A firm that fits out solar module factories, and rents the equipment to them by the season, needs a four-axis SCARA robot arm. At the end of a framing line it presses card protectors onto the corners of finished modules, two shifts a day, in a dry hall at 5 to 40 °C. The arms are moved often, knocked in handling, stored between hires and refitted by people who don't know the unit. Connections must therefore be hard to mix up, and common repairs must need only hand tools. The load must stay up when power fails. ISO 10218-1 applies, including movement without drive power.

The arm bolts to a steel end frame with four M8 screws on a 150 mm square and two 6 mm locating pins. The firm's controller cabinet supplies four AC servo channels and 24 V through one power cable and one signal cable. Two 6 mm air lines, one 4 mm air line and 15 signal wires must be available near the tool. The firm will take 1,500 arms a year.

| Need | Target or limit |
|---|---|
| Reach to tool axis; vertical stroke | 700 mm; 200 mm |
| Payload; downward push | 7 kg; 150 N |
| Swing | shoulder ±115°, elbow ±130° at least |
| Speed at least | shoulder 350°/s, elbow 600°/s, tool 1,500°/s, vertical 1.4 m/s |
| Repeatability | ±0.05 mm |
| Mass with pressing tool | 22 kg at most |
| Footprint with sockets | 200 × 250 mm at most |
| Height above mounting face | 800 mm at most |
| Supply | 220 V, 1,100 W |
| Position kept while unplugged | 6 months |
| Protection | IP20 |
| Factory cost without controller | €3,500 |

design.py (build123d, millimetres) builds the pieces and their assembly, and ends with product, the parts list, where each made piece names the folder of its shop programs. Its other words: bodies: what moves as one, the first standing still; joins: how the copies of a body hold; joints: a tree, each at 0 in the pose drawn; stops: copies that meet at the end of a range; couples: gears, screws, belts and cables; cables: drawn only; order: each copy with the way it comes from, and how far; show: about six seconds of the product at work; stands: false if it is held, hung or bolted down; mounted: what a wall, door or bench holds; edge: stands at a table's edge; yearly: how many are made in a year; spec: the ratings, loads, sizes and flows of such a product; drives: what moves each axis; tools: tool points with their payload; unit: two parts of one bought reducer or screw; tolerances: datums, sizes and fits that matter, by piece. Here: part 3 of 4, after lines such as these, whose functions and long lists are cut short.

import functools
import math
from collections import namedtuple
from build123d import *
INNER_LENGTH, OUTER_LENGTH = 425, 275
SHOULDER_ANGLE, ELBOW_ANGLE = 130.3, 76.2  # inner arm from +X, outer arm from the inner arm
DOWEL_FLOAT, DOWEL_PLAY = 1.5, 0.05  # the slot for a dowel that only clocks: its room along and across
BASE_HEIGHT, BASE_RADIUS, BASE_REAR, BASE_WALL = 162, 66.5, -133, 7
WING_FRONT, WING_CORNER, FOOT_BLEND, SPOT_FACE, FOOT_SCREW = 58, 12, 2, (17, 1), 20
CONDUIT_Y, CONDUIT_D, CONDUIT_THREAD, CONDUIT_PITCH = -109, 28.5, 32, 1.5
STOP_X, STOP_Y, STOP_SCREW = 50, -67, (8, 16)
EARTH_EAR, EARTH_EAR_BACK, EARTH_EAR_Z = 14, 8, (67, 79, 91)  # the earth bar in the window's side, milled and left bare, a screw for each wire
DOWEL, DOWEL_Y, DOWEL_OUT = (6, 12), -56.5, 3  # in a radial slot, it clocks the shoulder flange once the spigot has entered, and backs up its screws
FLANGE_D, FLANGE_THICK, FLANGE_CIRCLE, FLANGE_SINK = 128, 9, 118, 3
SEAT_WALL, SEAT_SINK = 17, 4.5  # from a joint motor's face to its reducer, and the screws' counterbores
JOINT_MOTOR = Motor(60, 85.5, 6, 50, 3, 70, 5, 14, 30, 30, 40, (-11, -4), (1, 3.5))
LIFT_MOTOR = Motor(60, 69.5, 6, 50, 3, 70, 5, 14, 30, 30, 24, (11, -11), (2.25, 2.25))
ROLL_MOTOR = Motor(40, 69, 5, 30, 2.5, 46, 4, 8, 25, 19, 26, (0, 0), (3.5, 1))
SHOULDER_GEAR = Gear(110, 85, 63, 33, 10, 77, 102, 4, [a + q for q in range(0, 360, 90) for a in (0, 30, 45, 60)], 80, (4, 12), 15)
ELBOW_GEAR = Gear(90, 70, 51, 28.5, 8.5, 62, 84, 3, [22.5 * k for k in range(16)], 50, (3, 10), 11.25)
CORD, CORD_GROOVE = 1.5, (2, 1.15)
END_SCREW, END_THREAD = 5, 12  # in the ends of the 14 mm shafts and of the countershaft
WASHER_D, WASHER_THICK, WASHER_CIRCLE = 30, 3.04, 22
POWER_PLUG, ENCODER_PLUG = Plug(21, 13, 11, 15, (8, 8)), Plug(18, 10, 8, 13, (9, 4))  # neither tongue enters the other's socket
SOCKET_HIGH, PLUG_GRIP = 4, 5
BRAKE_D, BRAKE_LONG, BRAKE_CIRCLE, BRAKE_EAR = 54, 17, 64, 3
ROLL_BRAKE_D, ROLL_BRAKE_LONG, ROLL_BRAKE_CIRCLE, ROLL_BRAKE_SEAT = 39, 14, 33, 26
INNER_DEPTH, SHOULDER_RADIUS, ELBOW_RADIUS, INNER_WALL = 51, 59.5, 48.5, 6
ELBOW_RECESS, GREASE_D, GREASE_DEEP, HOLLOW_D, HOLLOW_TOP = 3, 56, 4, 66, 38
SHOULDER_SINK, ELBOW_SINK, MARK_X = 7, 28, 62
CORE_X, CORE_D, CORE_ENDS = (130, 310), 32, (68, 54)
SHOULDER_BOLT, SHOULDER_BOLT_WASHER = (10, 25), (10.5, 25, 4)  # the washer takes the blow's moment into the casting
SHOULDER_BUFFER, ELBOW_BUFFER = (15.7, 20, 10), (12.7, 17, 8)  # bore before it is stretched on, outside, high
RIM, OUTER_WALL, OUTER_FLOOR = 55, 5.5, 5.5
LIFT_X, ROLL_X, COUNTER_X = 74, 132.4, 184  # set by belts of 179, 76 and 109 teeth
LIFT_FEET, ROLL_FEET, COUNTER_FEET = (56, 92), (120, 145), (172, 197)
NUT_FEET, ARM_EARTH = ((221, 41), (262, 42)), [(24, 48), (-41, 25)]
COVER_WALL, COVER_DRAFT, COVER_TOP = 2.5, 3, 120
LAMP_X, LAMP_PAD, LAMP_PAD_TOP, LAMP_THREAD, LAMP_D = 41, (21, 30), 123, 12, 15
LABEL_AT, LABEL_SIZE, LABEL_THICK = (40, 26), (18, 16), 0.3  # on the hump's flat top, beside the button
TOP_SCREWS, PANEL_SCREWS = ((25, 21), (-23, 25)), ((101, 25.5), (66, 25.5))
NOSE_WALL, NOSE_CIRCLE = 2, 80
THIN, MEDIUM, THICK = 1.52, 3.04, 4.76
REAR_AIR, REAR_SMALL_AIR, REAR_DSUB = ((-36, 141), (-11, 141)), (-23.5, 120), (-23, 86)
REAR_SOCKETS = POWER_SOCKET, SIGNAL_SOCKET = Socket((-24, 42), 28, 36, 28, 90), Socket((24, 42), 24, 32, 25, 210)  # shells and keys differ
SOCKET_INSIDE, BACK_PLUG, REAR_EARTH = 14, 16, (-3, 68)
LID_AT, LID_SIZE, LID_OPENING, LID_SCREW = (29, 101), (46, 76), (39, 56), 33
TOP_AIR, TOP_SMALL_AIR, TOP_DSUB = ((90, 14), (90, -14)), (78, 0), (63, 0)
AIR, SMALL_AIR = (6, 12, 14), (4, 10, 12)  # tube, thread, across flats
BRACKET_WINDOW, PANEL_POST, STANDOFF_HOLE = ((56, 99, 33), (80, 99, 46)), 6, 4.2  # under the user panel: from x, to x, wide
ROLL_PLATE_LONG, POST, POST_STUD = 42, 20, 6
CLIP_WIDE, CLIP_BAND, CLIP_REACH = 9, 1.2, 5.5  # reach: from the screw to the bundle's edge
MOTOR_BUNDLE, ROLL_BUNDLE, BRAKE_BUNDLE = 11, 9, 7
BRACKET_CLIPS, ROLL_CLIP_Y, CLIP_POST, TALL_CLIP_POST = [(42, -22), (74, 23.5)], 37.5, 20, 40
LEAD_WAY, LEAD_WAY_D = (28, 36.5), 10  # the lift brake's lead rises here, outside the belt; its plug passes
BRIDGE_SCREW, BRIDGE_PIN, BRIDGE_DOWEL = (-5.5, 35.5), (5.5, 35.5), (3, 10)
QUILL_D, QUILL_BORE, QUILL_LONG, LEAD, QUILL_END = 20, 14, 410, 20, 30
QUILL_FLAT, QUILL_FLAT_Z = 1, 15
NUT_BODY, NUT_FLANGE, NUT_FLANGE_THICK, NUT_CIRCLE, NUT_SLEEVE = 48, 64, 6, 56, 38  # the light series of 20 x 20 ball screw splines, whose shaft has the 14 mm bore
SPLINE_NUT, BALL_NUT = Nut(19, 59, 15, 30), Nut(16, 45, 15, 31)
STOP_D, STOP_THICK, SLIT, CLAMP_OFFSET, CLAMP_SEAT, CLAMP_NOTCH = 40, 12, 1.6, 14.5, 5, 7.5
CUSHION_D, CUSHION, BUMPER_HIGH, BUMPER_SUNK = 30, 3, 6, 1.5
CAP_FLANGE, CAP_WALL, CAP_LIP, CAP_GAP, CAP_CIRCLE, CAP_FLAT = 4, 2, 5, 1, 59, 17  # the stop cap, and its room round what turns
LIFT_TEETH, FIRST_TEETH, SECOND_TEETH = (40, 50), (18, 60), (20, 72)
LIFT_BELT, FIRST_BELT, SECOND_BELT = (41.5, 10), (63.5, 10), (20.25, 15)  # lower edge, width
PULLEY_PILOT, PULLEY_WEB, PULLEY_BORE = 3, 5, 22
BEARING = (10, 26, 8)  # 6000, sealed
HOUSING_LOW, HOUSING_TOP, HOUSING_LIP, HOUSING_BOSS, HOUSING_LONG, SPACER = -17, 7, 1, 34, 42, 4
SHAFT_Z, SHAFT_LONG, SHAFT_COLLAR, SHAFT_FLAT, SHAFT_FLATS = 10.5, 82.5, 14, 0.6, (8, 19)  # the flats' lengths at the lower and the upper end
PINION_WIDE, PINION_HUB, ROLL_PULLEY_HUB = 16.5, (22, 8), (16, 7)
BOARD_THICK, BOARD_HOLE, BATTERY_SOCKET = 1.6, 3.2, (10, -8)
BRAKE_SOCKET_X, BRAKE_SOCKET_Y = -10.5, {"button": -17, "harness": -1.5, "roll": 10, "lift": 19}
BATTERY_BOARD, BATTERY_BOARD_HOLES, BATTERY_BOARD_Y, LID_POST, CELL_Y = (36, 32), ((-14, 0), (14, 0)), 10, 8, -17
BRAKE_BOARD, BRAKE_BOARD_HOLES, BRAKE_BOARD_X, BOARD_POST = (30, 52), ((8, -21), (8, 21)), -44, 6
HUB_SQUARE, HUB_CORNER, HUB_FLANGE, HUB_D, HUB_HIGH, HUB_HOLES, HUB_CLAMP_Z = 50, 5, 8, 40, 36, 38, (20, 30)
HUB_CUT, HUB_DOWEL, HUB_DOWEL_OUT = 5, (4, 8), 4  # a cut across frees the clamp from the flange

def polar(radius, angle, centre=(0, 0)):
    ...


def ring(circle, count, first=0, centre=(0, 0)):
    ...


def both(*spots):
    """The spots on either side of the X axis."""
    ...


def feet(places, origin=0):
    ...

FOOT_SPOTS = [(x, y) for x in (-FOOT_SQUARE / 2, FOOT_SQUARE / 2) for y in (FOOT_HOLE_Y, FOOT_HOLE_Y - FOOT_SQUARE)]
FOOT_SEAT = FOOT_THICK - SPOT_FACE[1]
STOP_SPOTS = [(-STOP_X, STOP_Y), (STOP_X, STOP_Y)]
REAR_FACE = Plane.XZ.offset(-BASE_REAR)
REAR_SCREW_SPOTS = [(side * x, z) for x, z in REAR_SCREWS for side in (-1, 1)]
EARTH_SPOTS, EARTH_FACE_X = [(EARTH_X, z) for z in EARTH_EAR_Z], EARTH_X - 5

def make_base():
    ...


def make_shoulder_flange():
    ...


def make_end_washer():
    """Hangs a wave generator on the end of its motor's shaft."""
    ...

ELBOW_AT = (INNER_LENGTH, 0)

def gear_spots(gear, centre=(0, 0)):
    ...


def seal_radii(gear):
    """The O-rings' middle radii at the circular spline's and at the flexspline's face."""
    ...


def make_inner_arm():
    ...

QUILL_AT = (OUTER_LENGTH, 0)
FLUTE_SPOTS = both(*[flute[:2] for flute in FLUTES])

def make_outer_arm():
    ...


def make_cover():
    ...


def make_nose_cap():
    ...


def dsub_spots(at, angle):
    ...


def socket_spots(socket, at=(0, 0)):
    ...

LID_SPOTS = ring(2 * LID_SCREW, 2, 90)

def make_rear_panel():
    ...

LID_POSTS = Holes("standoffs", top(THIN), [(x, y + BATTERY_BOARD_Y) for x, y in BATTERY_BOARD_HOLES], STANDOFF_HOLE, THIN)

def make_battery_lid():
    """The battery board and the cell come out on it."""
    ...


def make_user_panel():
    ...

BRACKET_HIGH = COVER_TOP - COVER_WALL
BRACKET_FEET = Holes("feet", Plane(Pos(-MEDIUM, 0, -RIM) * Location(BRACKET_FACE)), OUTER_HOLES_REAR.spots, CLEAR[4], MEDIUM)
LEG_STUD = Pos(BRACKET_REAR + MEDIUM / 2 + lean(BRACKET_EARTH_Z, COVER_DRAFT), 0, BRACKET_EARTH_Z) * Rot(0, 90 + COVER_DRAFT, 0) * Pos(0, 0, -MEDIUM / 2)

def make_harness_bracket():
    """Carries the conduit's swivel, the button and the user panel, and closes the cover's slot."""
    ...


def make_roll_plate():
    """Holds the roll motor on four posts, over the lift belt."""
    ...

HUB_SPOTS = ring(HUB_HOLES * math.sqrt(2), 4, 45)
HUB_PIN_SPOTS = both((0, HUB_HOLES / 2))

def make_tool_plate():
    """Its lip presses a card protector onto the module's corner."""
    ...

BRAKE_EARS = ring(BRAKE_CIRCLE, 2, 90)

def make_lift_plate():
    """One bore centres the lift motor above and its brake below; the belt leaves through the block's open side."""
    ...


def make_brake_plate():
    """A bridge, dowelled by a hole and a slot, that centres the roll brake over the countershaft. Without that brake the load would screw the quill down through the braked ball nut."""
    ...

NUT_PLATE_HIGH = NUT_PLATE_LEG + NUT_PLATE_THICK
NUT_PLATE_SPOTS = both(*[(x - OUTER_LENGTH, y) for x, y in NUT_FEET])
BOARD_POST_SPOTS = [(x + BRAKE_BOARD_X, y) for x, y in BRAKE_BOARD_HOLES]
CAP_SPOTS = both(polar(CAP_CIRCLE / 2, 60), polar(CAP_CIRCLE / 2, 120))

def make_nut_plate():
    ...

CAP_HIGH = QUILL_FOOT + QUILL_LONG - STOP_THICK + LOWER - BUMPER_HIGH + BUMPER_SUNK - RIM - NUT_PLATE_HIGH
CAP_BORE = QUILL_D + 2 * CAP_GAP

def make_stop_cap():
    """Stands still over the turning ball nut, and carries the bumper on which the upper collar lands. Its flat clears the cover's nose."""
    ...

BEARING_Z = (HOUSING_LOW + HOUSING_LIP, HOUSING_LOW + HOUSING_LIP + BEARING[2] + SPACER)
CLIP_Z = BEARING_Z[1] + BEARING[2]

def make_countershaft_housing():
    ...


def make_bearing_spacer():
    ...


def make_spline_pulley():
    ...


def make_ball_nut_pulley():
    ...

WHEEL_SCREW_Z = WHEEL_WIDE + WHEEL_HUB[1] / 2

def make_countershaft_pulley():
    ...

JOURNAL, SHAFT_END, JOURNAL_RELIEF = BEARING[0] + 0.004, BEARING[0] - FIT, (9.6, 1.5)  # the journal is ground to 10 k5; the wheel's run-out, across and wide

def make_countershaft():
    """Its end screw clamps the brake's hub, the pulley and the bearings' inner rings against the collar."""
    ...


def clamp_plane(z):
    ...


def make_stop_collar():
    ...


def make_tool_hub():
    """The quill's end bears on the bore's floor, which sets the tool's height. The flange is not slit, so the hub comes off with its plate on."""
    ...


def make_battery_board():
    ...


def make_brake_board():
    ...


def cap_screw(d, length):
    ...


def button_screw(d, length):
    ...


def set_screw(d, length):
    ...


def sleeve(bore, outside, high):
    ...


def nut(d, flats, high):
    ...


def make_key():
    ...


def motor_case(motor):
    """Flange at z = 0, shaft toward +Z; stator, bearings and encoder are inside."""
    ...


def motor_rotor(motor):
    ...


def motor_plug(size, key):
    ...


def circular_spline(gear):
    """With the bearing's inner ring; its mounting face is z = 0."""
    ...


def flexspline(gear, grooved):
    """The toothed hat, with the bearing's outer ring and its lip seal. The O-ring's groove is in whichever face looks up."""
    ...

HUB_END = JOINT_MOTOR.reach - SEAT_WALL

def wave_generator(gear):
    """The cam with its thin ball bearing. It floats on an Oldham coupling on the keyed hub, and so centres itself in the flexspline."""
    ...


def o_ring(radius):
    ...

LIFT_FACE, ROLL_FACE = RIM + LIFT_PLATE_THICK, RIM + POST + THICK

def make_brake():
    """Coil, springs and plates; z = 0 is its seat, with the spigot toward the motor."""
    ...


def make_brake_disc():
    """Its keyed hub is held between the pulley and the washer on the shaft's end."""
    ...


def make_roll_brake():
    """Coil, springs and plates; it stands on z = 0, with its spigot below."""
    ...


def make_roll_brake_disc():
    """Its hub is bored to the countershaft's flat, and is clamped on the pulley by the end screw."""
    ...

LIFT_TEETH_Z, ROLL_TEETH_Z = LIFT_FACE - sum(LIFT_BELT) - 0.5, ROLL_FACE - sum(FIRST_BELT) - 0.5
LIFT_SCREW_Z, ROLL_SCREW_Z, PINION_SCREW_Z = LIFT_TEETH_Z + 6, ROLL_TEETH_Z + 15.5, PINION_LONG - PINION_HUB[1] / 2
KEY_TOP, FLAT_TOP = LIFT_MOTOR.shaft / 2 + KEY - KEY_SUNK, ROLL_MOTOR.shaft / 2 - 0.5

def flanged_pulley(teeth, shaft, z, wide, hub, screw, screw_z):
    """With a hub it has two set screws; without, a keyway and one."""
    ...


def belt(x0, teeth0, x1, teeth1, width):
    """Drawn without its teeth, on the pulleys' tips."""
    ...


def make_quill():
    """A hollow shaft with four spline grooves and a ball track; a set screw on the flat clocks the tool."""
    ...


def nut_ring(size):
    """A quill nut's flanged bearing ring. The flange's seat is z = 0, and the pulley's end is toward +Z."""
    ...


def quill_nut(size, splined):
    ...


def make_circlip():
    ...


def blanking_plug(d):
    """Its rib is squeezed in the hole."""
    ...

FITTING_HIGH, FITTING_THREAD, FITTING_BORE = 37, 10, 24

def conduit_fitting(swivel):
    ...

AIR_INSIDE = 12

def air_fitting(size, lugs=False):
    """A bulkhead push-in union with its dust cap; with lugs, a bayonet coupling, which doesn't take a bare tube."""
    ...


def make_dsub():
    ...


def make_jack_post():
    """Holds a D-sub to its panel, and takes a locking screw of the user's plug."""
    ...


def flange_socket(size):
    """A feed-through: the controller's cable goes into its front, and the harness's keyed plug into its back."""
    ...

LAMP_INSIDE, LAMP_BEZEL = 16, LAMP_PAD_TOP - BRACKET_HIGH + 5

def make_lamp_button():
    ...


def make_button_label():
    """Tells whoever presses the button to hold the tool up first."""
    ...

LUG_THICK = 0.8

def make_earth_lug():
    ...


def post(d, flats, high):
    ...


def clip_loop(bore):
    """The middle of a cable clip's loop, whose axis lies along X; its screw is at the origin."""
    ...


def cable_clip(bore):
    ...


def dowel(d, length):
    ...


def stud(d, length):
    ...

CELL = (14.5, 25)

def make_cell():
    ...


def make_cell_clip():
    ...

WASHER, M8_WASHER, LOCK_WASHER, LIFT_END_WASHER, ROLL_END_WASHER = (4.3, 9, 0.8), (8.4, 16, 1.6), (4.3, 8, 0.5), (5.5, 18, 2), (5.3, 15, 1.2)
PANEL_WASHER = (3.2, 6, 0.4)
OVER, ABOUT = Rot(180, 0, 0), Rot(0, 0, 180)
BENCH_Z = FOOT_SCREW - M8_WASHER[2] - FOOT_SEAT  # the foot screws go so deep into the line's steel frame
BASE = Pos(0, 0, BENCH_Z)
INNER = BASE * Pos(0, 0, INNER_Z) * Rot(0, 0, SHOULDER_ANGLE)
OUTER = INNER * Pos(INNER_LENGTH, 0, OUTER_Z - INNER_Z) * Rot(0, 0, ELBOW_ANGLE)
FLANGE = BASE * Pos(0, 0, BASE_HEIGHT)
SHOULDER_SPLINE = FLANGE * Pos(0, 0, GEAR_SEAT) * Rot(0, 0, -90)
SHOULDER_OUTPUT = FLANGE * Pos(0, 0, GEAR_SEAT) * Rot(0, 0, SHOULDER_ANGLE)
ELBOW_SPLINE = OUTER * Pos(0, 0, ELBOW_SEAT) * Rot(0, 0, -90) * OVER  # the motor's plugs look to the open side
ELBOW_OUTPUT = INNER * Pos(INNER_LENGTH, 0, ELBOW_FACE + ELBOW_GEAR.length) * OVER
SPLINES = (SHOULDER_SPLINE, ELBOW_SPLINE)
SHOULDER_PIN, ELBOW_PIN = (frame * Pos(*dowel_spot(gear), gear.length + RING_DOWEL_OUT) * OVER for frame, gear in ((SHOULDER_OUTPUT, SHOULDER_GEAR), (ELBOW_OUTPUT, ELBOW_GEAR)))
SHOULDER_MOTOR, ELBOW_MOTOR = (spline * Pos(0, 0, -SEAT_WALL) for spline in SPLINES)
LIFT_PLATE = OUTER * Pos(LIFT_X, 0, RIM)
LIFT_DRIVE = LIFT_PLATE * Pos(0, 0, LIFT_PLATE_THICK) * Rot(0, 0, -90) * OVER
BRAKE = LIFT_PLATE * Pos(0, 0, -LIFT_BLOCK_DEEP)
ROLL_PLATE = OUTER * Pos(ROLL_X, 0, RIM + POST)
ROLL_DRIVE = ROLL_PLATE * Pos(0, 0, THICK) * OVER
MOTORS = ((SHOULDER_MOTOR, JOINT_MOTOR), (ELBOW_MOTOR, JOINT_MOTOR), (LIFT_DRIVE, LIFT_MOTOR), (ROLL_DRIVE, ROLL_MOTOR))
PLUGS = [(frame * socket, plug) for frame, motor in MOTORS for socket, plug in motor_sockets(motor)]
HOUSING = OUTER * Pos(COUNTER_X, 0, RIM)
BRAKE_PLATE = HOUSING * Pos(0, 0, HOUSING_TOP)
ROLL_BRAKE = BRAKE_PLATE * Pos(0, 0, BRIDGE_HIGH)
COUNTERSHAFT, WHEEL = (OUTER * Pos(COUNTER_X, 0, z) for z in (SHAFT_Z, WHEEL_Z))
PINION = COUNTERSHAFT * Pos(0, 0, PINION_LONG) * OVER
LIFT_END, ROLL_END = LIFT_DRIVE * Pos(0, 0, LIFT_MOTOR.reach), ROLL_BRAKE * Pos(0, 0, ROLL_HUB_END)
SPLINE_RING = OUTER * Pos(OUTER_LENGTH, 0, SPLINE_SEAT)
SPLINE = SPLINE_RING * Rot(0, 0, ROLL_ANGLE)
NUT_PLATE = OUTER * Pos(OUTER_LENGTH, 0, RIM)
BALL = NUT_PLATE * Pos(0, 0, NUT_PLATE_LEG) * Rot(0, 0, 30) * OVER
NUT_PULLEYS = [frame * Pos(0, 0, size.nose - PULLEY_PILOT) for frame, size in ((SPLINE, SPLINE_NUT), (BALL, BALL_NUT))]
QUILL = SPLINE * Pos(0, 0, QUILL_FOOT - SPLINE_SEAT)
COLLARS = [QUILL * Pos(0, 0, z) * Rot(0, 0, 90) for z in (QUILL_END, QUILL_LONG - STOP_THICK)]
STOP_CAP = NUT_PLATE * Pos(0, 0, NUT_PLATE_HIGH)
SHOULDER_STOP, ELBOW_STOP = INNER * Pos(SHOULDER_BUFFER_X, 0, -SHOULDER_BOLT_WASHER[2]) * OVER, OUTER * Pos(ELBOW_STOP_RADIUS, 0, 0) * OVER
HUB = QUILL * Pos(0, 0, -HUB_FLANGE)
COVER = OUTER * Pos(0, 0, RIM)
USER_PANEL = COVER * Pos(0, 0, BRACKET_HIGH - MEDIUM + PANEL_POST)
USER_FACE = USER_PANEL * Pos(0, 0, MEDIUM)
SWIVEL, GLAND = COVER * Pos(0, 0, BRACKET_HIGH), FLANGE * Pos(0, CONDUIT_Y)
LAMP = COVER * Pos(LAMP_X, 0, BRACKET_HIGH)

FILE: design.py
REAR = BASE * Location(REAR_FACE)
REAR_OUT = REAR * Pos(0, 0, MEDIUM)
LID = REAR_OUT * Pos(*LID_AT)
BATTERY_PCB = LID * Pos(0, BATTERY_BOARD_Y, THIN - LID_POST) * Rot(0, 180, 0)
CELL_AT = LID * Pos(0, CELL_Y, -CELL[0] / 2 - 1.5) * OVER
BRAKE_PCB = NUT_PLATE * Pos(BRAKE_BOARD_X, 0, NUT_PLATE_HIGH + BOARD_POST)
EARTH_STUDS, EARTH_NUT = (REAR_OUT * Pos(*REAR_EARTH) * Rot(0, 0, -90) * OVER, COVER * LEG_STUD), (4, 7, 3.2)
EARTH_LUGS = [*[place * Pos(0, 0, MEDIUM + EARTH_NUT[2]) for place in EARTH_STUDS], *[COVER * Pos(*spot) * Rot(0, 0, turn) for spot, turn in zip(ARM_EARTH, (180, -90))],
              *[REAR * Pos(*spot, -EARTH_EAR_BACK) for spot in EARTH_SPOTS]]
CLIP_STANDOFFS = [COVER * Pos(*spot, BRACKET_HIGH) * OVER for spot in BRACKET_CLIPS]
TALL_POSTS, BRIDGE_POST = [ROLL_PLATE * Pos(0, y, THICK) for y in (-ROLL_CLIP_Y, ROLL_CLIP_Y)], ROLL_BRAKE * Pos(*BRIDGE_PIN)
CLIPS = {
    "motors": (CLIP_STANDOFFS[0] * Pos(0, 0, CLIP_POST), MOTOR_BUNDLE),
    "bracket": (CLIP_STANDOFFS[1] * Pos(0, 0, CLIP_POST) * ABOUT, BRAKE_BUNDLE),
    "roll motor": (TALL_POSTS[0] * Pos(0, 0, TALL_CLIP_POST), ROLL_BUNDLE),
    "roll plate": (TALL_POSTS[1] * Pos(0, 0, TALL_CLIP_POST) * ABOUT, BRAKE_BUNDLE),
    "bridge": (BRIDGE_POST * Pos(0, 0, CLIP_POST) * ABOUT, BRAKE_BUNDLE),
}
AIR_PLACES = [REAR_OUT * Pos(*spot) for spot in REAR_AIR] + [USER_FACE * Pos(*spot) for spot in TOP_AIR]
SMALL_AIR_PLACES = [REAR_OUT * Pos(*REAR_SMALL_AIR), USER_FACE * Pos(*TOP_SMALL_AIR)]
DSUB_PLACES = [REAR_OUT * Pos(*REAR_DSUB), USER_FACE * Pos(*TOP_DSUB) * Rot(0, 0, 90)]
SOCKET_PLACES = [REAR_OUT * Pos(*socket.at) for socket in REAR_SOCKETS]


def at(frame, spots, z=0.0, turn=Location()):
    return [frame * Pos(x, y, z) * turn for x, y in spots]


def copies(places, piece):
    return [place * piece for place in places]


def radial(frame, radius, z, angle=0):
    return frame * Rot(0, 0, angle) * Pos(radius, 0, z) * Rot(0, 90, 0)


PLATE_FEET = [(feet(LIFT_FEET), LIFT_FACE), (feet(ROLL_FEET), ROLL_FACE), (feet(COUNTER_FEET), RIM + HOUSING_TOP)]
SET_SCREWS = [radial(LIFT_DRIVE, KEY_TOP + 6, LIFT_SCREW_Z)] + [
    radial(frame, seat + 6, z, angle) for frame, z in ((WHEEL, WHEEL_SCREW_Z), (PINION, PINION_SCREW_Z)) for seat, angle in ((BEARING[0] / 2 - SHAFT_FLAT, 0), (SHAFT_END / 2, 90))]
END_SCREWS = [*[spline * Pos(0, 0, HUB_END + WASHER_THICK) for spline in SPLINES], LIFT_END * Pos(0, 0, LIFT_END_WASHER[2]), ROLL_END * Pos(0, 0, ROLL_END_WASHER[2])]
LOCK_PLACES = [lug * Pos(0, 0, LUG_THICK) for lug in EARTH_LUGS]

if __name__ == "__main__":
    assembly = Compound(children=[
        BASE * make_base(),  # Base-1
        *copies(at(BASE, FOOT_SPOTS, FOOT_SEAT), sleeve(*M8_WASHER)),  # Foot washer
        *copies(at(BASE, FOOT_SPOTS, FOOT_SEAT + M8_WASHER[2]), cap_screw(8, FOOT_SCREW)),  # Foot screw
        *copies(at(FLANGE, STOP_SPOTS), cap_screw(*STOP_SCREW)),  # Shoulder stop screw
        GLAND * conduit_fitting(False),  # Conduit fitting-1
        REAR * make_rear_panel(),  # Rear panel-1
        *copies(at(REAR_OUT, REAR_SCREW_SPOTS), button_screw(4, 8)),  # Rear panel screw
        SOCKET_PLACES[0] * flange_socket(POWER_SOCKET),  # Controller socket-1
        SOCKET_PLACES[1] * flange_socket(SIGNAL_SOCKET),  # Signal socket-1
        *copies([place for frame, socket in zip(SOCKET_PLACES, REAR_SOCKETS) for place in at(frame, socket_spots(socket), 3)], button_screw(3, 6)),  # Socket screw
        LID * make_battery_lid(),  # Battery lid-1
        *copies(at(LID, LID_SPOTS, THIN), button_screw(3, 5)),  # Lid screw
        *copies(at(LID, LID_POSTS.spots, THIN, OVER), sleeve(3, STANDOFF_HOLE, LID_POST)),  # Lid standoff
        BATTERY_PCB * make_battery_board(),  # Battery board-1
        *copies(at(BATTERY_PCB, BATTERY_BOARD_HOLES, BOARD_THICK) + at(BRAKE_PCB, BRAKE_BOARD_HOLES, BOARD_THICK), button_screw(3, 6)),  # Board screw
        CELL_AT * make_cell_clip(),  # Cell clip-1
        CELL_AT * make_cell(),  # Encoder cell-1
        FLANGE * Pos(0, DOWEL_Y, DOWEL_OUT - DOWEL[1]) * dowel(*DOWEL),  # Flange dowel-1
        FLANGE * make_shoulder_flange(),  # Shoulder flange-1
        *copies(at(FLANGE, ring(FLANGE_CIRCLE, 6), FLANGE_THICK - FLANGE_SINK), cap_screw(4, 16)),  # Flange screw
        SHOULDER_SPLINE * circular_spline(SHOULDER_GEAR),  # Shoulder circular spline-1
        SHOULDER_OUTPUT * flexspline(SHOULDER_GEAR, True),  # Shoulder flexspline-1
        SHOULDER_PIN * dowel(*SHOULDER_GEAR.dowel),  # Shoulder ring dowel-1
        SHOULDER_SPLINE * wave_generator(SHOULDER_GEAR),  # Shoulder wave generator-1
        SHOULDER_SPLINE * Pos(0, 0, CORD_GROOVE[1] / 2) * o_ring(seal_radii(SHOULDER_GEAR)[0]),  # Shoulder spline O-ring-1
        SHOULDER_OUTPUT * Pos(0, 0, SHOULDER_GEAR.length - CORD_GROOVE[1] / 2) * o_ring(seal_radii(SHOULDER_GEAR)[1]),  # Shoulder output O-ring-1
        *copies(at(SHOULDER_MOTOR, ring(SHOULDER_GEAR.inner_circle, 12), SEAT_SINK, OVER), cap_screw(4, 20)),  # Shoulder spline screw, thread lock
        *copies((SHOULDER_MOTOR, ELBOW_MOTOR), motor_case(JOINT_MOTOR)),  # Joint motor
        *copies([frame * Pos(0, 0, CORD_GROOVE[1] / 2) for frame in (SHOULDER_MOTOR, ELBOW_MOTOR)], o_ring((JOINT_MOTOR.pilot + CORD) / 2)),  # Motor O-ring
        *copies((SHOULDER_MOTOR, ELBOW_MOTOR), motor_rotor(JOINT_MOTOR)),  # Joint motor rotor
        *copies((SHOULDER_MOTOR, ELBOW_MOTOR, LIFT_DRIVE), make_key()),  # Shaft key
        *copies([place for frame in (SHOULDER_MOTOR, ELBOW_MOTOR) for place in at(frame, ring(JOINT_MOTOR.circle, 4, 45), -JOINT_MOTOR.flange, OVER)], cap_screw(5, 16)),  # Joint motor screw
        *copies([spline * Pos(0, 0, HUB_END) for spline in SPLINES], make_end_washer()),  # End washer
        *copies([place for spline in SPLINES for place in at(spline, ring(WASHER_CIRCLE, 3, 60), HUB_END + WASHER_THICK)], cap_screw(3, 10)),  # End washer screw, thread lock
        *copies(END_SCREWS, cap_screw(END_SCREW, 12)),  # Shaft end screw, thread lock
        *copies([place for place, _ in PLUGS[:4:2]], motor_plug(POWER_PLUG, JOINT_MOTOR.key)),  # Motor plug
        PLUGS[4][0] * motor_plug(POWER_PLUG, LIFT_MOTOR.key),  # Lift motor plug-1
        PLUGS[6][0] * motor_plug(POWER_PLUG, ROLL_MOTOR.key),  # Roll motor plug-1

        *copies([place for place, _ in PLUGS[1:4:2]], motor_plug(ENCODER_PLUG, JOINT_MOTOR.key)),  # Encoder plug
        PLUGS[5][0] * motor_plug(ENCODER_PLUG, LIFT_MOTOR.key),  # Lift encoder plug-1
        PLUGS[7][0] * motor_plug(ENCODER_PLUG, ROLL_MOTOR.key),  # Roll encoder plug-1
        *copies([place for frame, plug in PLUGS for place in at(frame, ring(plug.screws, 2), PLUG_GRIP)], cap_screw(2, 8)),  # Plug screw
        INNER * make_inner_arm(),  # Inner arm-1
        *copies(at(INNER, gear_spots(SHOULDER_GEAR), INNER_DEPTH - SHOULDER_SINK), cap_screw(4, 25)),  # Shoulder ring screw, thread lock
        *copies(at(INNER, gear_spots(ELBOW_GEAR, ELBOW_AT), ELBOW_SINK, OVER), cap_screw(3, 30)),  # Elbow ring screw, thread lock
        SHOULDER_STOP * OVER * sleeve(*SHOULDER_BOLT_WASHER),  # Shoulder buffer washer-1
        SHOULDER_STOP * cap_screw(*SHOULDER_BOLT),  # Shoulder buffer screw-1
        SHOULDER_STOP * sleeve(*SHOULDER_BUFFER),  # Shoulder buffer-1
        *copies(at(INNER, [(x, 0) for x in CORE_X], 0, OVER), blanking_plug(CORE_D)),  # Core plug
        INNER * Pos(*ELBOW_AT) * OVER * blanking_plug(HOLLOW_D - 0.2),  # Elbow plug-1
        OUTER * make_outer_arm(),  # Outer arm-1
        ELBOW_STOP * cap_screw(*STOP_SCREW),  # Elbow buffer screw-1
        ELBOW_STOP * sleeve(*ELBOW_BUFFER),  # Elbow buffer-1
        ELBOW_SPLINE * circular_spline(ELBOW_GEAR),  # Elbow circular spline-1
        ELBOW_OUTPUT * flexspline(ELBOW_GEAR, False),  # Elbow flexspline-1
        ELBOW_PIN * dowel(*ELBOW_GEAR.dowel),  # Elbow ring dowel-1
        ELBOW_SPLINE * wave_generator(ELBOW_GEAR),  # Elbow wave generator-1
        ELBOW_SPLINE * Pos(0, 0, CORD_GROOVE[1] / 2) * o_ring(seal_radii(ELBOW_GEAR)[0]),  # Elbow spline O-ring-1
        ELBOW_OUTPUT * Pos(0, 0, ELBOW_GEAR.length + CORD_GROOVE[1] / 2) * o_ring(seal_radii(ELBOW_GEAR)[1]),  # Elbow output O-ring-1
        *copies(at(ELBOW_MOTOR, ring(ELBOW_GEAR.inner_circle, 12), SEAT_SINK, OVER), cap_screw(3, 20)),  # Elbow spline screw, thread lock
        LIFT_PLATE * make_lift_plate(),  # Lift motor plate-1
        LIFT_DRIVE * motor_case(LIFT_MOTOR),  # Lift motor-1
        LIFT_DRIVE * motor_rotor(LIFT_MOTOR),  # Lift motor rotor-1
        *copies(at(LIFT_DRIVE, ring(LIFT_MOTOR.circle, 4, 45), -LIFT_MOTOR.flange, OVER), cap_screw(5, 14)),  # Lift motor screw
        LIFT_DRIVE * flanged_pulley(LIFT_TEETH[0], LIFT_MOTOR.shaft, LIFT_TEETH_Z, LIFT_BELT[1] + 1, None, 4, LIFT_SCREW_Z),  # Lift motor pulley-1
        *copies(SET_SCREWS, set_screw(4, 6)),  # Pulley set screw, thread lock
        BRAKE * make_brake(),  # Lift brake-1
        BRAKE * Rot(0, 0, -90) * make_brake_disc(),  # Lift brake disc-1
        LIFT_END * sleeve(*LIFT_END_WASHER),  # Lift hub washer-1
        *copies(at(BRAKE, BRAKE_EARS, -BRAKE_EAR, OVER), cap_screw(4, 12)),  # Brake screw
        OUTER * Pos(0, 0, LIFT_BELT[0]) * belt(LIFT_X, LIFT_TEETH[0], OUTER_LENGTH, LIFT_TEETH[1], LIFT_BELT[1]),  # Lift belt-1
        *copies(at(OUTER, feet(ROLL_FEET), RIM), post(4, 7, POST)),  # Plate post, thread lock
        ROLL_PLATE * make_roll_plate(),  # Roll motor plate-1
        ROLL_DRIVE * motor_case(ROLL_MOTOR),  # Roll motor-1
        ROLL_DRIVE * motor_rotor(ROLL_MOTOR),  # Roll motor rotor-1
        *copies(at(ROLL_DRIVE, ring(ROLL_MOTOR.circle, 4, 45), -ROLL_MOTOR.flange, OVER), cap_screw(4, 10)),  # Roll motor screw
        ROLL_DRIVE * flanged_pulley(FIRST_TEETH[0], ROLL_MOTOR.shaft, ROLL_TEETH_Z, FIRST_BELT[1] + 1, ROLL_PULLEY_HUB, 3, ROLL_SCREW_Z),  # Roll motor pulley-1
        *copies((radial(ROLL_DRIVE, FLAT_TOP + 4, ROLL_SCREW_Z), radial(ROLL_DRIVE, ROLL_MOTOR.shaft / 2 + 4, ROLL_SCREW_Z, 90)), set_screw(3, 4)),  # Roll pulley set screw, thread lock
        OUTER * Pos(0, 0, FIRST_BELT[0]) * belt(ROLL_X, FIRST_TEETH[0], COUNTER_X, FIRST_TEETH[1], FIRST_BELT[1]),  # Roll motor belt-1
        HOUSING * make_countershaft_housing(),  # Countershaft housing-1
        *copies([HOUSING * Pos(0, 0, z) for z in BEARING_Z], sleeve(15.2, *BEARING[1:])),  # Bearing outer ring
        *copies([HOUSING * Pos(0, 0, z) for z in BEARING_Z], sleeve(BEARING[0], 15.1, BEARING[2])),  # Bearing inner ring
        HOUSING * Pos(0, 0, BEARING_Z[1] - SPACER) * make_bearing_spacer(),  # Bearing spacer-1
        HOUSING * Pos(0, 0, BEARING_Z[1] - SPACER) * sleeve(BEARING[0] + 0.2, SHAFT_COLLAR, SPACER),  # Shaft spacer-1
        HOUSING * Pos(0, 0, CLIP_Z + 0.05) * make_circlip(),  # Circlip-1
        COUNTERSHAFT * make_countershaft(),  # Countershaft-1
        PINION * flanged_pulley(SECOND_TEETH[0], BEARING[0], 1, PINION_WIDE, PINION_HUB, 4, PINION_SCREW_Z),  # Countershaft pinion-1
        WHEEL * make_countershaft_pulley(),  # Countershaft pulley-1
        BRAKE_PLATE * make_brake_plate(),  # Roll brake plate-1
        *copies(at(BRAKE_PLATE, both(BRIDGE_PIN), -BRIDGE_DOWEL[1] / 2), dowel(*BRIDGE_DOWEL)),  # Brake plate dowel
        *copies(at(ROLL_BRAKE, both(BRIDGE_SCREW)), cap_screw(4, 30)),  # Brake plate screw, thread lock
        ROLL_BRAKE * make_roll_brake(),  # Roll brake-1
        ROLL_BRAKE * make_roll_brake_disc(),  # Roll brake disc-1
        *copies(at(ROLL_BRAKE, ring(ROLL_BRAKE_CIRCLE, 3), ROLL_BRAKE_LONG), cap_screw(3, 20)),  # Roll brake screw
        ROLL_END * sleeve(*ROLL_END_WASHER),  # Roll hub washer-1
        OUTER * Pos(0, 0, SECOND_BELT[0]) * belt(COUNTER_X, SECOND_TEETH[0], OUTER_LENGTH, SECOND_TEETH[1], SECOND_BELT[1]),  # Spline belt-1
        *copies([place for spots, z in PLATE_FEET for place in at(OUTER, spots, z)], sleeve(*WASHER)),  # Plate washer
        *copies(at(OUTER, feet(ROLL_FEET), ROLL_FACE + WASHER[2]), cap_screw(4, 12)),  # Motor plate screw
        *copies([place for spots, z in PLATE_FEET[::2] for place in at(OUTER, spots, z + WASHER[2])], cap_screw(4, 16)),  # Housing screw
        SPLINE_RING * nut_ring(SPLINE_NUT),  # Spline nut bearing-1
        SPLINE * quill_nut(SPLINE_NUT, True),  # Spline nut-1
        BALL * nut_ring(BALL_NUT),  # Ball nut bearing-1
        BALL * quill_nut(BALL_NUT, False),  # Ball nut-1
        *copies([place for frame in (SPLINE_RING, BALL) for place in at(frame, ring(NUT_CIRCLE, 6), NUT_FLANGE_THICK)], cap_screw(4, 12)),  # Nut flange screw
        NUT_PULLEYS[0] * make_spline_pulley(),  # Spline pulley-1
        NUT_PULLEYS[1] * make_ball_nut_pulley(),  # Ball nut pulley-1
        *copies([place for frame, size in zip(NUT_PULLEYS, (SPLINE_NUT, BALL_NUT)) for place in at(frame, ring(size.circle, 4, 45), PULLEY_PILOT + PULLEY_WEB)], cap_screw(4, 12)),  # Pulley screw, thread lock
        NUT_PLATE * make_nut_plate(),  # Nut plate-1
        *copies(at(NUT_PLATE, NUT_PLATE_SPOTS, NUT_PLATE_HIGH), cap_screw(4, 25)),  # Nut plate screw
        STOP_CAP * make_stop_cap(),  # Stop cap-1
        *copies(at(STOP_CAP, CAP_SPOTS, CAP_FLANGE), cap_screw(3, 10)),  # Stop cap screw
        STOP_CAP * Pos(0, 0, CAP_HIGH - BUMPER_SUNK) * sleeve(CAP_BORE, CUSHION_D, BUMPER_HIGH),  # Quill bumper-1
        *copies(at(NUT_PLATE, BOARD_POST_SPOTS, NUT_PLATE_HIGH), post(3, 5.5, BOARD_POST)),  # Board post
        BRAKE_PCB * make_brake_board(),  # Brake board-1
        OUTER * Pos(*QUILL_AT) * make_nose_cap(),  # Nose cap-1
        *copies(at(OUTER * Pos(*QUILL_AT) * OVER, ring(NOSE_CIRCLE, 3, 60), NOSE_WALL), button_screw(3, 8)),  # Nose cap screw
        COVER * make_harness_bracket(),  # Harness bracket-1
        *copies(at(COVER * Location(BRACKET_FEET.plane), BRACKET_FEET.spots), button_screw(4, 12)),  # Bracket screw, thread lock
        *copies(CLIP_STANDOFFS, sleeve(3, STANDOFF_HOLE, CLIP_POST)),  # Clip standoff
        *copies(TALL_POSTS, post(3, 5.5, TALL_CLIP_POST)),  # Tall clip post, thread lock
        BRIDGE_POST * post(3, 5.5, CLIP_POST),  # Clip post, thread lock-1
        CLIPS["motors"][0] * cable_clip(MOTOR_BUNDLE),  # Motor cable clip-1
        CLIPS["roll motor"][0] * cable_clip(ROLL_BUNDLE),  # Roll cable clip-1
        *copies([place for place, bore in CLIPS.values() if bore == BRAKE_BUNDLE], cable_clip(BRAKE_BUNDLE)),  # Brake cable clip
        *copies([place * Pos(0, 0, CLIP_BAND) for place, _ in CLIPS.values()], button_screw(3, 6)),  # Clip screw, thread lock
        SWIVEL * conduit_fitting(True),  # Conduit swivel-1
        SWIVEL * Pos(0, 0, -MEDIUM - 6) * nut(CONDUIT_THREAD, 41, 6),  # Swivel lock nut-1
        *copies(EARTH_LUGS, make_earth_lug()),  # Earth lug
        *copies(LOCK_PLACES, sleeve(*LOCK_WASHER)),  # Earth lock washer
        *copies([place * Pos(0, 0, LOCK_WASHER[2]) for place in LOCK_PLACES[2:]], button_screw(4, 8)),  # Earth screw
        *copies(EARTH_STUDS, stud(4, 12)),  # Earth stud
        *copies([place for low, high in zip(EARTH_STUDS, LOCK_PLACES) for place in (low * Pos(0, 0, MEDIUM), high * Pos(0, 0, LOCK_WASHER[2]))], nut(*EARTH_NUT)),  # Earth nut
        COVER * make_cover(),  # Arm cover-1
        *copies(at(COVER, FLUTE_SPOTS, COVER_WALL), button_screw(4, 10)),  # Cover screw
        *copies(at(COVER, both(*TOP_SCREWS), COVER_TOP), sleeve(3.2, 7, 0.5)),  # Cover top washer
        *copies(at(COVER, both(*TOP_SCREWS), COVER_TOP + 0.5), button_screw(3, 6)),  # Cover top screw
        LAMP * make_lamp_button(),  # Lamp button-1
        LAMP * Pos(0, 0, -MEDIUM - 3) * sleeve(LAMP_THREAD, LAMP_D, 3),  # Lamp ring nut-1
        COVER * Pos(*LABEL_AT, COVER_TOP) * make_button_label(),  # Button label-1
        *copies(at(USER_PANEL, both(*PANEL_SCREWS), -PANEL_POST), sleeve(3, STANDOFF_HOLE, PANEL_POST)),  # Panel standoff
        USER_PANEL * make_user_panel(),  # User panel-1
        *copies(at(USER_FACE, both(*PANEL_SCREWS)), sleeve(*PANEL_WASHER)),  # Panel lock washer
        *copies(at(USER_FACE, both(*PANEL_SCREWS), PANEL_WASHER[2]), button_screw(3, 8)),  # User panel screw
        *copies(AIR_PLACES[::2], air_fitting(AIR)),  # Air fitting
        *copies(AIR_PLACES[1::2], air_fitting(AIR, True)),  # Air coupling
        *copies([place * Pos(0, 0, -MEDIUM - 4) for place in AIR_PLACES], nut(*AIR[1:], 4)),  # Air fitting nut
        *copies(SMALL_AIR_PLACES, air_fitting(SMALL_AIR)),  # Small air fitting
        *copies([place * Pos(0, 0, -MEDIUM - 4) for place in SMALL_AIR_PLACES], nut(*SMALL_AIR[1:], 4)),  # Small air fitting nut
        *copies(DSUB_PLACES, make_dsub()),  # User D-sub
        *copies([place for dsub in DSUB_PLACES for place in at(dsub, dsub_spots((0, 0), 0), 1)], make_jack_post()),  # Jack post, thread lock
        QUILL * make_quill(),  # Quill-1
        *copies(COLLARS, make_stop_collar()),  # Stop collar
        COLLARS[0] * Pos(0, 0, STOP_THICK) * sleeve(QUILL_D + 1, CUSHION_D, CUSHION),  # Quill cushion-1
        QUILL * Pos(0, 0, QUILL_LONG) * blanking_plug(QUILL_BORE),  # Quill plug-1
        HUB * make_tool_hub(),  # Tool hub-1
        *copies([collar * Location(clamp_plane(STOP_THICK / 2)) for collar in COLLARS] + [HUB * Location(clamp_plane(z)) for z in HUB_CLAMP_Z], cap_screw(4, 16)),  # Clamp screw
        radial(QUILL, QUILL_D / 2 - QUILL_FLAT + 10, QUILL_FLAT_Z, 180) * set_screw(5, 10),  # Hub set screw, thread lock-1
        *copies(at(HUB, HUB_PIN_SPOTS, -HUB_DOWEL_OUT), dowel(*HUB_DOWEL)),  # Tool dowel
        HUB * make_tool_plate(),  # Tool plate-1
        *copies(at(HUB, HUB_SPOTS, HUB_FLANGE), cap_screw(4, 12)),  # Tool screw
    ])


# ---- Harness
# Supply, all from the controller's cabinet through the power socket and the smaller, otherwise keyed signal socket in the rear panel:
#   motor phases, 200 V AC from four servo drives: shoulder and elbow 2.5 A (9.3 A peak), lift 1.6 A (5.8 A), roll 0.85 A (3.1 A);
#     one 4 x 0.5 mm2 cable each, from the power socket (13 A) to the motor's power plug (12 A)
#   encoders, 5 V at 0.2 A each with their serial line: one cable each, from the signal socket to the motor's encoder plug
#   encoder backup, 3.6 V at 0.2 mA: cell, battery board, signal socket, and on through the encoder cables
#   24 V at 0.5 A: power socket to the brake board, which feeds the lift brake (0.29 A) and the roll brake (0.2 A), from the controller's
#     brake contact or through a 1 A fuse and the release button, and the button's lamp (10 mA, from the controller's lamp output).
#     Both switch the DC side, and the board clamps the coils at 28 V, so that the brakes close in some 20 ms
#   protective earth: power socket to the base's earth bar; from two more screws there, one wire to the rear panel's stud and one to the outer arm;
#     from a second screw on that arm, one to the harness bracket's stud. The user panel lies bare on the bracket's clinched standoffs, under four serrated washers
#   user line, 15 wires of 30 V and 0.5 A, and three air tubes of 0.6 MPa: rear panel to user panel
# Mains fuses, stop buttons and door switches belong to the controller, where they cut all four drives, short their motors to brake them, and drop both brakes.
# The harness is made up on the bench, in its conduit and on its bracket, with a plug at every end; those at the base pass the deck's hole one by one.
# Both conduit fittings clamp the bundle, so that the conduit's swing pulls at no plug. Loops in the base let the rear panel stand 100 off while it is plugged.
# In the outer arm five cushioned clips hold the leads above the drives, and the brake board's plugs latch. On both boards, plugs with unlike pins differ in their pin count or series.

X, Y, Z = Vector(1, 0, 0), Vector(0, 1, 0), Vector(0, 0, 1)
REACH = Vector(SWIVEL.position.X, SWIVEL.position.Y - CONDUIT_Y)
ARCH = (("base", 0, 430, 85), ("base", 65, 602, 45), ("inner arm", 205, 648, -1), ("inner arm", 410, 586, -33))  # along, height, slope


def point(body, frame, spot, way):
    origin = frame.position
    return [body, list((frame * Pos(*spot)).position), list(((frame * Pos(*way)).position - origin).normalized())]


def in_base(spot, way):
    return point("base", BASE, spot, way)


def in_arm(spot, way):
    return point("outer arm", OUTER, spot, way)


def arch(radius=0.0, angle=0.0, start=-FITTING_THREAD - 1):
    """The conduit's middle line, or the line of a cable in it; the angle is counted at the swivel, from the outer arm's nose."""
    along = REACH.normalized()
    across, lie = Z.cross(along), Vector(*polar(radius, angle + SHOULDER_ANGLE + ELBOW_ANGLE))
    deck, bracket = BASE_HEIGHT, SWIVEL.position.Z - BENCH_Z
    high = [deck + start, deck + FITTING_HIGH, bracket + FITTING_HIGH - 3, bracket + start]
    stations = [("base", 0, high[0], 90), ("base", 0, high[1], 90), *ARCH, ("outer arm", REACH.length, high[2], -90), ("outer arm", REACH.length, high[3], -90)]
    line = []
    for body, run, z, slope in stations:
        way, out = (along * u + Z * v for u, v in (polar(1, slope), polar(1, slope + 90)))
        line.append([body, list(Y * CONDUIT_Y + along * run + Z * (BENCH_Z + z) + across * lie.dot(across) + out * lie.dot(along)), list(way)])
    return line


def back_plug(socket, radius, angle):
    x, z = polar(radius, angle, socket.at)
    return x, BASE_REAR - MEDIUM + SOCKET_INSIDE + BACK_PLUG, z


def service_loop(socket, radius, angle):
    """A cable leaves a controller socket, and loops forward, up and back toward the conduit."""
    (x, y, z), (y0, z0) = back_plug(socket, radius, angle), LOOP_CENTRE
    r = z0 - z
    return [in_base((x, y, z), Y), in_base((x, y0, z), Y), in_base((x, y0 + r, z0), Z), in_base((0.9 * x, y0, z0 + r + 2), (-x, -80, 25))]


def air_tube(spot, line, fitting):
    """It leaves the rear panel, loops down and up into the conduit, and passes over the motors to its fitting in the user panel."""
    (x, z), y, (x1, y1, _), r = spot, BASE_REAR - MEDIUM + AIR_INSIDE, line[0][1], AIR_BEND
    loop = [((x, y - 6, z), Y), ((x, y1 + r, z), Y), ((x, y1 + 2 * r, z - r), -Z), (((x + x1) / 2, y1 + r, z - 2 * r), (x1 - x, -2 * r, 0)), ((x1, y1, z - r), Z)]
    end, low = (OUTER.inverse() * fitting).position, TOP_INSIDE - AIR_INSIDE - r - 4
    over = [in_arm((r + 8, 0.7 * end.Y, low), X), in_arm((end.X - r, end.Y, low), X)]
    return [*[in_base(*station) for station in loop], *line, *over, *[point("outer arm", fitting, (0, 0, z - AIR_INSIDE), Z) for z in (-3, 6)]]


def into_plug(k, sideways=False):
    body, (place, plug) = "base" if k < 2 else "outer arm", PLUGS[k]
    if sideways:
        return point(body, place, (plug.long / 2, 0, plug.high - 3), -X)
    return point(body, place, (0, -plug.wide / 2, plug.high / 2), Y)


def on_lug(k, way):
    return point("outer arm" if 0 < k < 4 else "base", EARTH_LUGS[k], (11, 0, 1.5 if k < 4 else -0.7), way)


def clipped(name, radius, angle, way=1):
    """A cable's way through a clip, toward the nose or, with way -1, from it; the angle is counted from the arm's +Y toward +Z."""
    place, bore = CLIPS[name]
    middle = (OUTER.inverse() * place * clip_loop(bore)).position + Vector(0, *polar(radius, angle))
    return [in_arm(middle + X * side * CLIP_WIDE / 2, X * way) for side in (-way, way)]


def on_brake_board(socket, way):
    return point("outer arm", BRAKE_PCB, (BRAKE_SOCKET_X, BRAKE_SOCKET_Y[socket], BOARD_THICK + 9), way)


def on_battery_board(side, way):
    return point("base", BATTERY_PCB, (side * BATTERY_SOCKET[0], BATTERY_SOCKET[1], BOARD_THICK + 4), way)


def cable(d, finish, *through):
    return {"d": d, "finish": finish, "through": list(through)}


POWER, SIGNAL, WIRE = (4.8, "orange plastic"), (4.2, "grey plastic"), (2.5, "green plastic")
RING_1, RING_2 = 8.7, 2.9  # how the cables lie in the conduit
TOP_INSIDE, AIR_BEND, LOOP_CENTRE = RIM + BRACKET_HIGH + PANEL_POST, 26, (-80, 68)
CABLES = [
    cable(CONDUIT_D, "black plastic", *arch(start=12)),  # corrugated polyamide conduit, drawn smooth
    cable(*POWER, in_base(back_plug(POWER_SOCKET, 7, 270), Y), in_base((-24, -40, 28), Y), in_base((-30, -4, 22), (-0.4, 1, 0)), in_base((-40, 16, 42), (-0.3, 0, 1)),
          in_base((-44, -4, 62), -Y), in_base((-38, -36, 70), (0.5, -0.8, 0.5)), in_base((-22, -41, 94), (0.5, 0, 1)), into_plug(0)),
    cable(*SIGNAL, in_base(back_plug(SIGNAL_SOCKET, 5.5, 270), Y), in_base((28, -50, 30), Y), in_base((30, -6, 26), Y), in_base((13, 11, 26), -X), in_base((-4, -8, 32), (0, -1, 0.4)), into_plug(1)),
    cable(*POWER, *service_loop(POWER_SOCKET, 7, 30), *arch(RING_1, 160), in_arm((-5, -10, 130), (1, -2, -1)), in_arm((17, -36, 112), (0.2, -0.5, -1)), into_plug(2)),
    cable(*SIGNAL, *service_loop(SIGNAL_SOCKET, 5.5, 60), *arch(RING_1, 200), into_plug(3)),
    cable(*POWER, *service_loop(POWER_SOCKET, 7, 90), *arch(RING_1, 240), in_arm((11, -22, 138), (7, -7, -1)), *clipped("motors", 3, 270), in_arm((62, -36, 136), (6, -4, -7)), into_plug(4)),
    cable(*SIGNAL, *service_loop(SIGNAL_SOCKET, 5.5, 120), *arch(RING_1, 280), in_arm((8, -22, 143), (4, -8, -3)), *clipped("motors", 3.3, 180), in_arm((80, -39, 135), (7, 2, -7)), into_plug(5)),
    cable(*POWER, *service_loop(POWER_SOCKET, 7, 150), *arch(RING_2, 240), in_arm((10, -12, 140), (7, -7, -3)), *clipped("motors", 3.3, 0), in_arm((92, -28, 136), (5, 0, -1)),
          *clipped("roll motor", 2.1, 270), in_arm((152, -29, 118), (4, 1, -3)), into_plug(6, True)),
    cable(*SIGNAL, *service_loop(SIGNAL_SOCKET, 5.5, 180), *arch(RING_1, 320), in_arm((12, -19, 144), (5, -8, -2)), *clipped("motors", 3, 90), in_arm((95, -32, 140), (4, 0, -1)),
          *clipped("roll motor", 2.4, 90), into_plug(7, True)),
    cable(4, "black plastic", *service_loop(POWER_SOCKET, 7, 330), *arch(RING_1, 80), in_arm((13, 19, 142), (7, 6, -3)), *clipped("bracket", 1.5, 0), *clipped("roll plate", 1.6, 90),
          *clipped("bridge", 1.6, 90), in_arm((211, 16, 110), (5, -8, -3)), on_brake_board("harness", -Z)),
    cable(3, "black plastic", on_brake_board("button", Z), in_arm((217, -9, 101), (-1, 2, 1)), in_arm((206, 17, 107), (-5, 8, 1)), *clipped("bridge", 2.1, 225, -1), *clipped("roll plate", 2.1, 225, -1),
          in_arm((97, 28, 137), (-9, 1, 5)), *clipped("bracket", 2, 180, -1), in_arm((46, 8, 144), (-5, -8, 3)), point("outer arm", LAMP, (0, 0, -LAMP_INSIDE), Z)),
    cable(3, "black plastic", on_brake_board("lift", Z), in_arm((211, 24, 106), (-1, 0.3, 0.6)), *clipped("bridge", 2.1, 315, -1), *clipped("roll plate", 2.1, 315, -1),
          *[point("outer arm", LIFT_PLATE, (*LEAD_WAY, z), -Z) for z in (40, -10)], point("outer arm", BRAKE, (*polar(BRAKE_D / 2, 55), -9), (*polar(-1, 55), 0))),
    cable(2.5, "black plastic", on_brake_board("roll", Z), in_arm((220, 3, 105), (-5, -6, 6)), in_arm((203, -5, 110), (-9, -2, -3)), point("outer arm", ROLL_BRAKE, (12, -7, ROLL_BRAKE_LONG), -Z)),
    cable(5.2, "grey plastic", point("base", DSUB_PLACES[0], (0, 0, -8), -Z), in_base((-16, -92, 76), (0.2, 1, -0.2)), in_base((-6, -66, 96), Z), in_base((-2, -88, 120), (0, -1, 0.3)),
          *arch(RING_2, 0), in_arm((33, -2, 140), X), point("outer arm", DSUB_PLACES[1], (0, 0, -8), Z)),
    cable(AIR[0], "blue plastic", *air_tube(REAR_AIR[0], arch(RING_1, 40), AIR_PLACES[2])),
    cable(AIR[0], "grey plastic", *air_tube(REAR_AIR[1], arch(RING_1, 0), AIR_PLACES[3])),
    cable(SMALL_AIR[0], "blue plastic", *air_tube(REAR_SMALL_AIR, arch(RING_2, 120), SMALL_AIR_PLACES[1])),
    cable(*WIRE, in_base(back_plug(POWER_SOCKET, 7, 210), Y), in_base((-38, -66, 38), (-0.5, 1, 0)), in_base((-50, -50, 52), Z), in_base((-40, -84, 66), (0.5, -1, 0)), on_lug(4, (-1, 0, 3))),
    cable(*WIRE, on_lug(5, (1, 0, -3)), in_base((-36, -96, 78), Y), in_base((-12, -72, 66), X), in_base((-1, -96, 56), -Y), on_lug(0, -Z)),
    cable(*WIRE, on_lug(6, (1, 0, -3)), in_base((-22, -108, 108), (0.5, 0, 1)), *arch(RING_1, 120), in_arm((0, 36, 122), -Z), in_arm((2, 43, 76), (0, 0.2, -1)), on_lug(2, (-1, 0, -0.6))),
    cable(*WIRE, on_lug(3, (1, 0, 0.6)), in_arm((-43, 1, 76), Z), on_lug(1, (-1, 0, -0.2))),
    cable(2, "red plastic", point("base", CELL_AT, (CELL[1] / 2, 0, 0), X), in_base((52, -113, 86), (0, 1, 0.3)), in_base((45, -102, 96), (-1, 0, 1)), on_battery_board(-1, -Z)),
    cable(2.5, "red plastic", on_battery_board(1, Z), in_base((32, -96, 92), (0.4, 1, -0.4)), in_base((40, -64, 62), -Z), in_base(back_plug(SIGNAL_SOCKET, 5.5, 340), -Y)),
]


# ---- The product

def named(name, first, last=None):
    """Copies 1 to first of a piece, or first to last."""
    return [f"{name}-{k}" for k in (range(first, last + 1) if last else range(1, first + 1))]

def made(folder, material, finish, **more):
    return {"folder": folder, "material": material, "finish": finish, **more}


def unit(name, finish, material, grams, threads=(), **more):
    return {"bought": name, "finish": finish, "material": material, "grams": grams, **({"threads": list(threads)} if threads else {}), **more}


def put(copies_, way=None, travel=60, **more):
    return {"put": [copies_] if isinstance(copies_, str) else copies_, **({"from": list(way), "travel": travel} if way is not None else {}), **more}


def facing(frame, way=Z):
    return (frame * Pos(*way)).position - frame.position


def hinge(name, on, moves, frame, turn=None):
    return {"name": name, "type": "hinge", "on": on, "moves": moves, "at": list(frame.position), "axis": [0, 0, 1], **({"range": turn} if turn else {})}


def into_belt(group, shift):
    """A flanged pulley comes down where its belt's loop is wider, and is drawn back into the belt."""
    return {"put": [group], "path": [list(facing(OUTER, X) * shift + Z * 0.3), list(Z * 70)]}


def bore_seat(x, d, z):
    return {"at": [x + d / 2, 0, z], "size": "H7", "position": 0.08, "ra": 1.6}


def fine_seat(d, z):
    """With FINE_FIT, a motor stands less than 0.05 off its reducer, which the Oldham coupling takes up."""
    return {**bore_seat(0, d, z), "size": "H6", "position": 0.035}


def dowel_seats(spots, z):
    return [{"at": [x, y, z], "position": 0.045} for x, y in spots]


def shaft_seat(d, z, size, position, ra=1.6):
    return {"at": [-d / 2, 0, z], "size": size, "position": position, "ra": ra}


def pin_seat(spot, z, position):
    return {"at": [*spot, z], "size": "H7", "position": position}


def slot_flanks(spot, d, out):
    """A dowel's slot keeps its play wherever its two flanks fall."""
    return [{"at": [spot[0] + side * (d + DOWEL_PLAY) / 2, spot[1], out / 2], "place": 0.015} for side in (1, -1)]


def held(datums, *seats):
    return {"general": "ISO 2768-mK", "datums": [list(datum) for datum in datums], "features": list(seats)}


def plug_steps(k, travel=20):
    way = facing(PLUGS[2 * k - 1][0])
    own = {3: ["Lift motor plug-1", "Lift encoder plug-1"], 4: ["Roll motor plug-1", "Roll encoder plug-1"]}
    return [put(own.get(k, [f"Motor plug-{k}", f"Encoder plug-{k}"]), way, travel), put(named("Plug screw", 4 * k - 3, 4 * k), way, 20)]


def set_screw_steps(name, first, frame):
    return [put(f"{name} set screw, thread lock-{first + k}", facing(frame, way), 30) for k, way in enumerate((X, Y))]


def earth_steps(first, last, way):
    return [put(named("Earth lug", first, last), way, 20), put(named("Earth lock washer", first, last), way, 20), put(named("Earth screw", first - 2, last - 2), way, 20)]


def stud_steps(k):
    """An earth stud is clinched into its sheet, and gets its wire."""
    way = facing(EARTH_STUDS[k - 1])
    return [put(f"Earth stud-{k}", -way, 20), *[put(name, way, 20) for name in (f"Earth nut-{2 * k - 1}", f"Earth lug-{k}", f"Earth lock washer-{k}", f"Earth nut-{2 * k}")]]


def joint_drive_steps(name, k, out):
    """A reducer and its motor go onto their seat; out points from the motor to the reducer. The dowel is pressed first, on the bench, with the output ring on a hollow anvil."""
    return [
        put(f"{name} spline O-ring-1", out),
        {"group": f"{name} reducer", "steps": [put([f"{name} flexspline-1", f"{name} circular spline-1", f"{name} wave generator-1"]), put(f"{name} ring dowel-1", out, 20)]},
        put(f"@{name} reducer", out),
        put(named(f"{name} spline screw, thread lock", 12), -out, 80),
        {"group": f"{name} motor", "steps": [put([f"Joint motor-{k}", f"Joint motor rotor-{k}"]), put(f"Shaft key-{k}", facing(MOTORS[k - 1][0], X), 15), put(f"Motor O-ring-{k}", out, 40)]},
        put(f"@{name} motor", -out, 80),
        put(named("Joint motor screw", 4 * k - 3, 4 * k), -out, 110),
        put(f"End washer-{k}", out),
        put(named("End washer screw, thread lock", 3 * k - 2, 3 * k) + [f"Shaft end screw, thread lock-{k}"], out),
    ]


def service_steps(k, out):
    """The air fittings and the D-sub go into a panel."""
    return [
        put(f"Small air fitting-{k}", out, 30), put(f"Small air fitting nut-{k}", -out, 30),
        put([f"Air fitting-{k}", f"Air coupling-{k}"], out, 30), put(named("Air fitting nut", 2 * k - 1, 2 * k), -out, 30),
        put(f"User D-sub-{k}", out, 30), put(named("Jack post, thread lock", 2 * k - 1, 2 * k), out, 30),
    ]


STEEL, ALUMINIUM, CAST, SHEET = "steel", "aluminium 6061-T6", "aluminium A356", "steel DC01"
WHITE, BRIGHT, DARK = "#f1f1ee paint", "aluminium", "blackened steel"
JOINT_SERVO = "AC servo motor 400 W, 1.27 N m, 6000 rpm, 200 V, 60 mm frame, with shaft seal and absolute encoder, sockets with key A"
LIFT_SERVO = "AC servo motor 200 W, 0.64 N m, 6000 rpm, 200 V, 60 mm frame, with shaft seal and absolute encoder, sockets with key B"
ROLL_SERVO = "AC servo motor 100 W, 0.32 N m, 6000 rpm, 200 V, 40 mm frame, with shaft seal and absolute encoder, sockets with key C"
SHOULDER_UNIT = "strain wave reducer size 25, 80:1, hat type with crossed roller bearing and Oldham coupling"
ELBOW_UNIT = "strain wave reducer size 20, 50:1, hat type with crossed roller bearing and Oldham coupling"
BALL_UNIT = "ball screw spline 20 x 20, lead 20 mm, hollow shaft with rotary ball nut"
SPLINE_UNIT = "rotary ball spline nut 20 with angular contact bearing"
BRAKE_UNIT = "spring-applied brake 24 V 7 W, 1.3 N m"
ROLL_BRAKE_UNIT = "spring-applied brake 24 V 5 W, 0.32 N m"
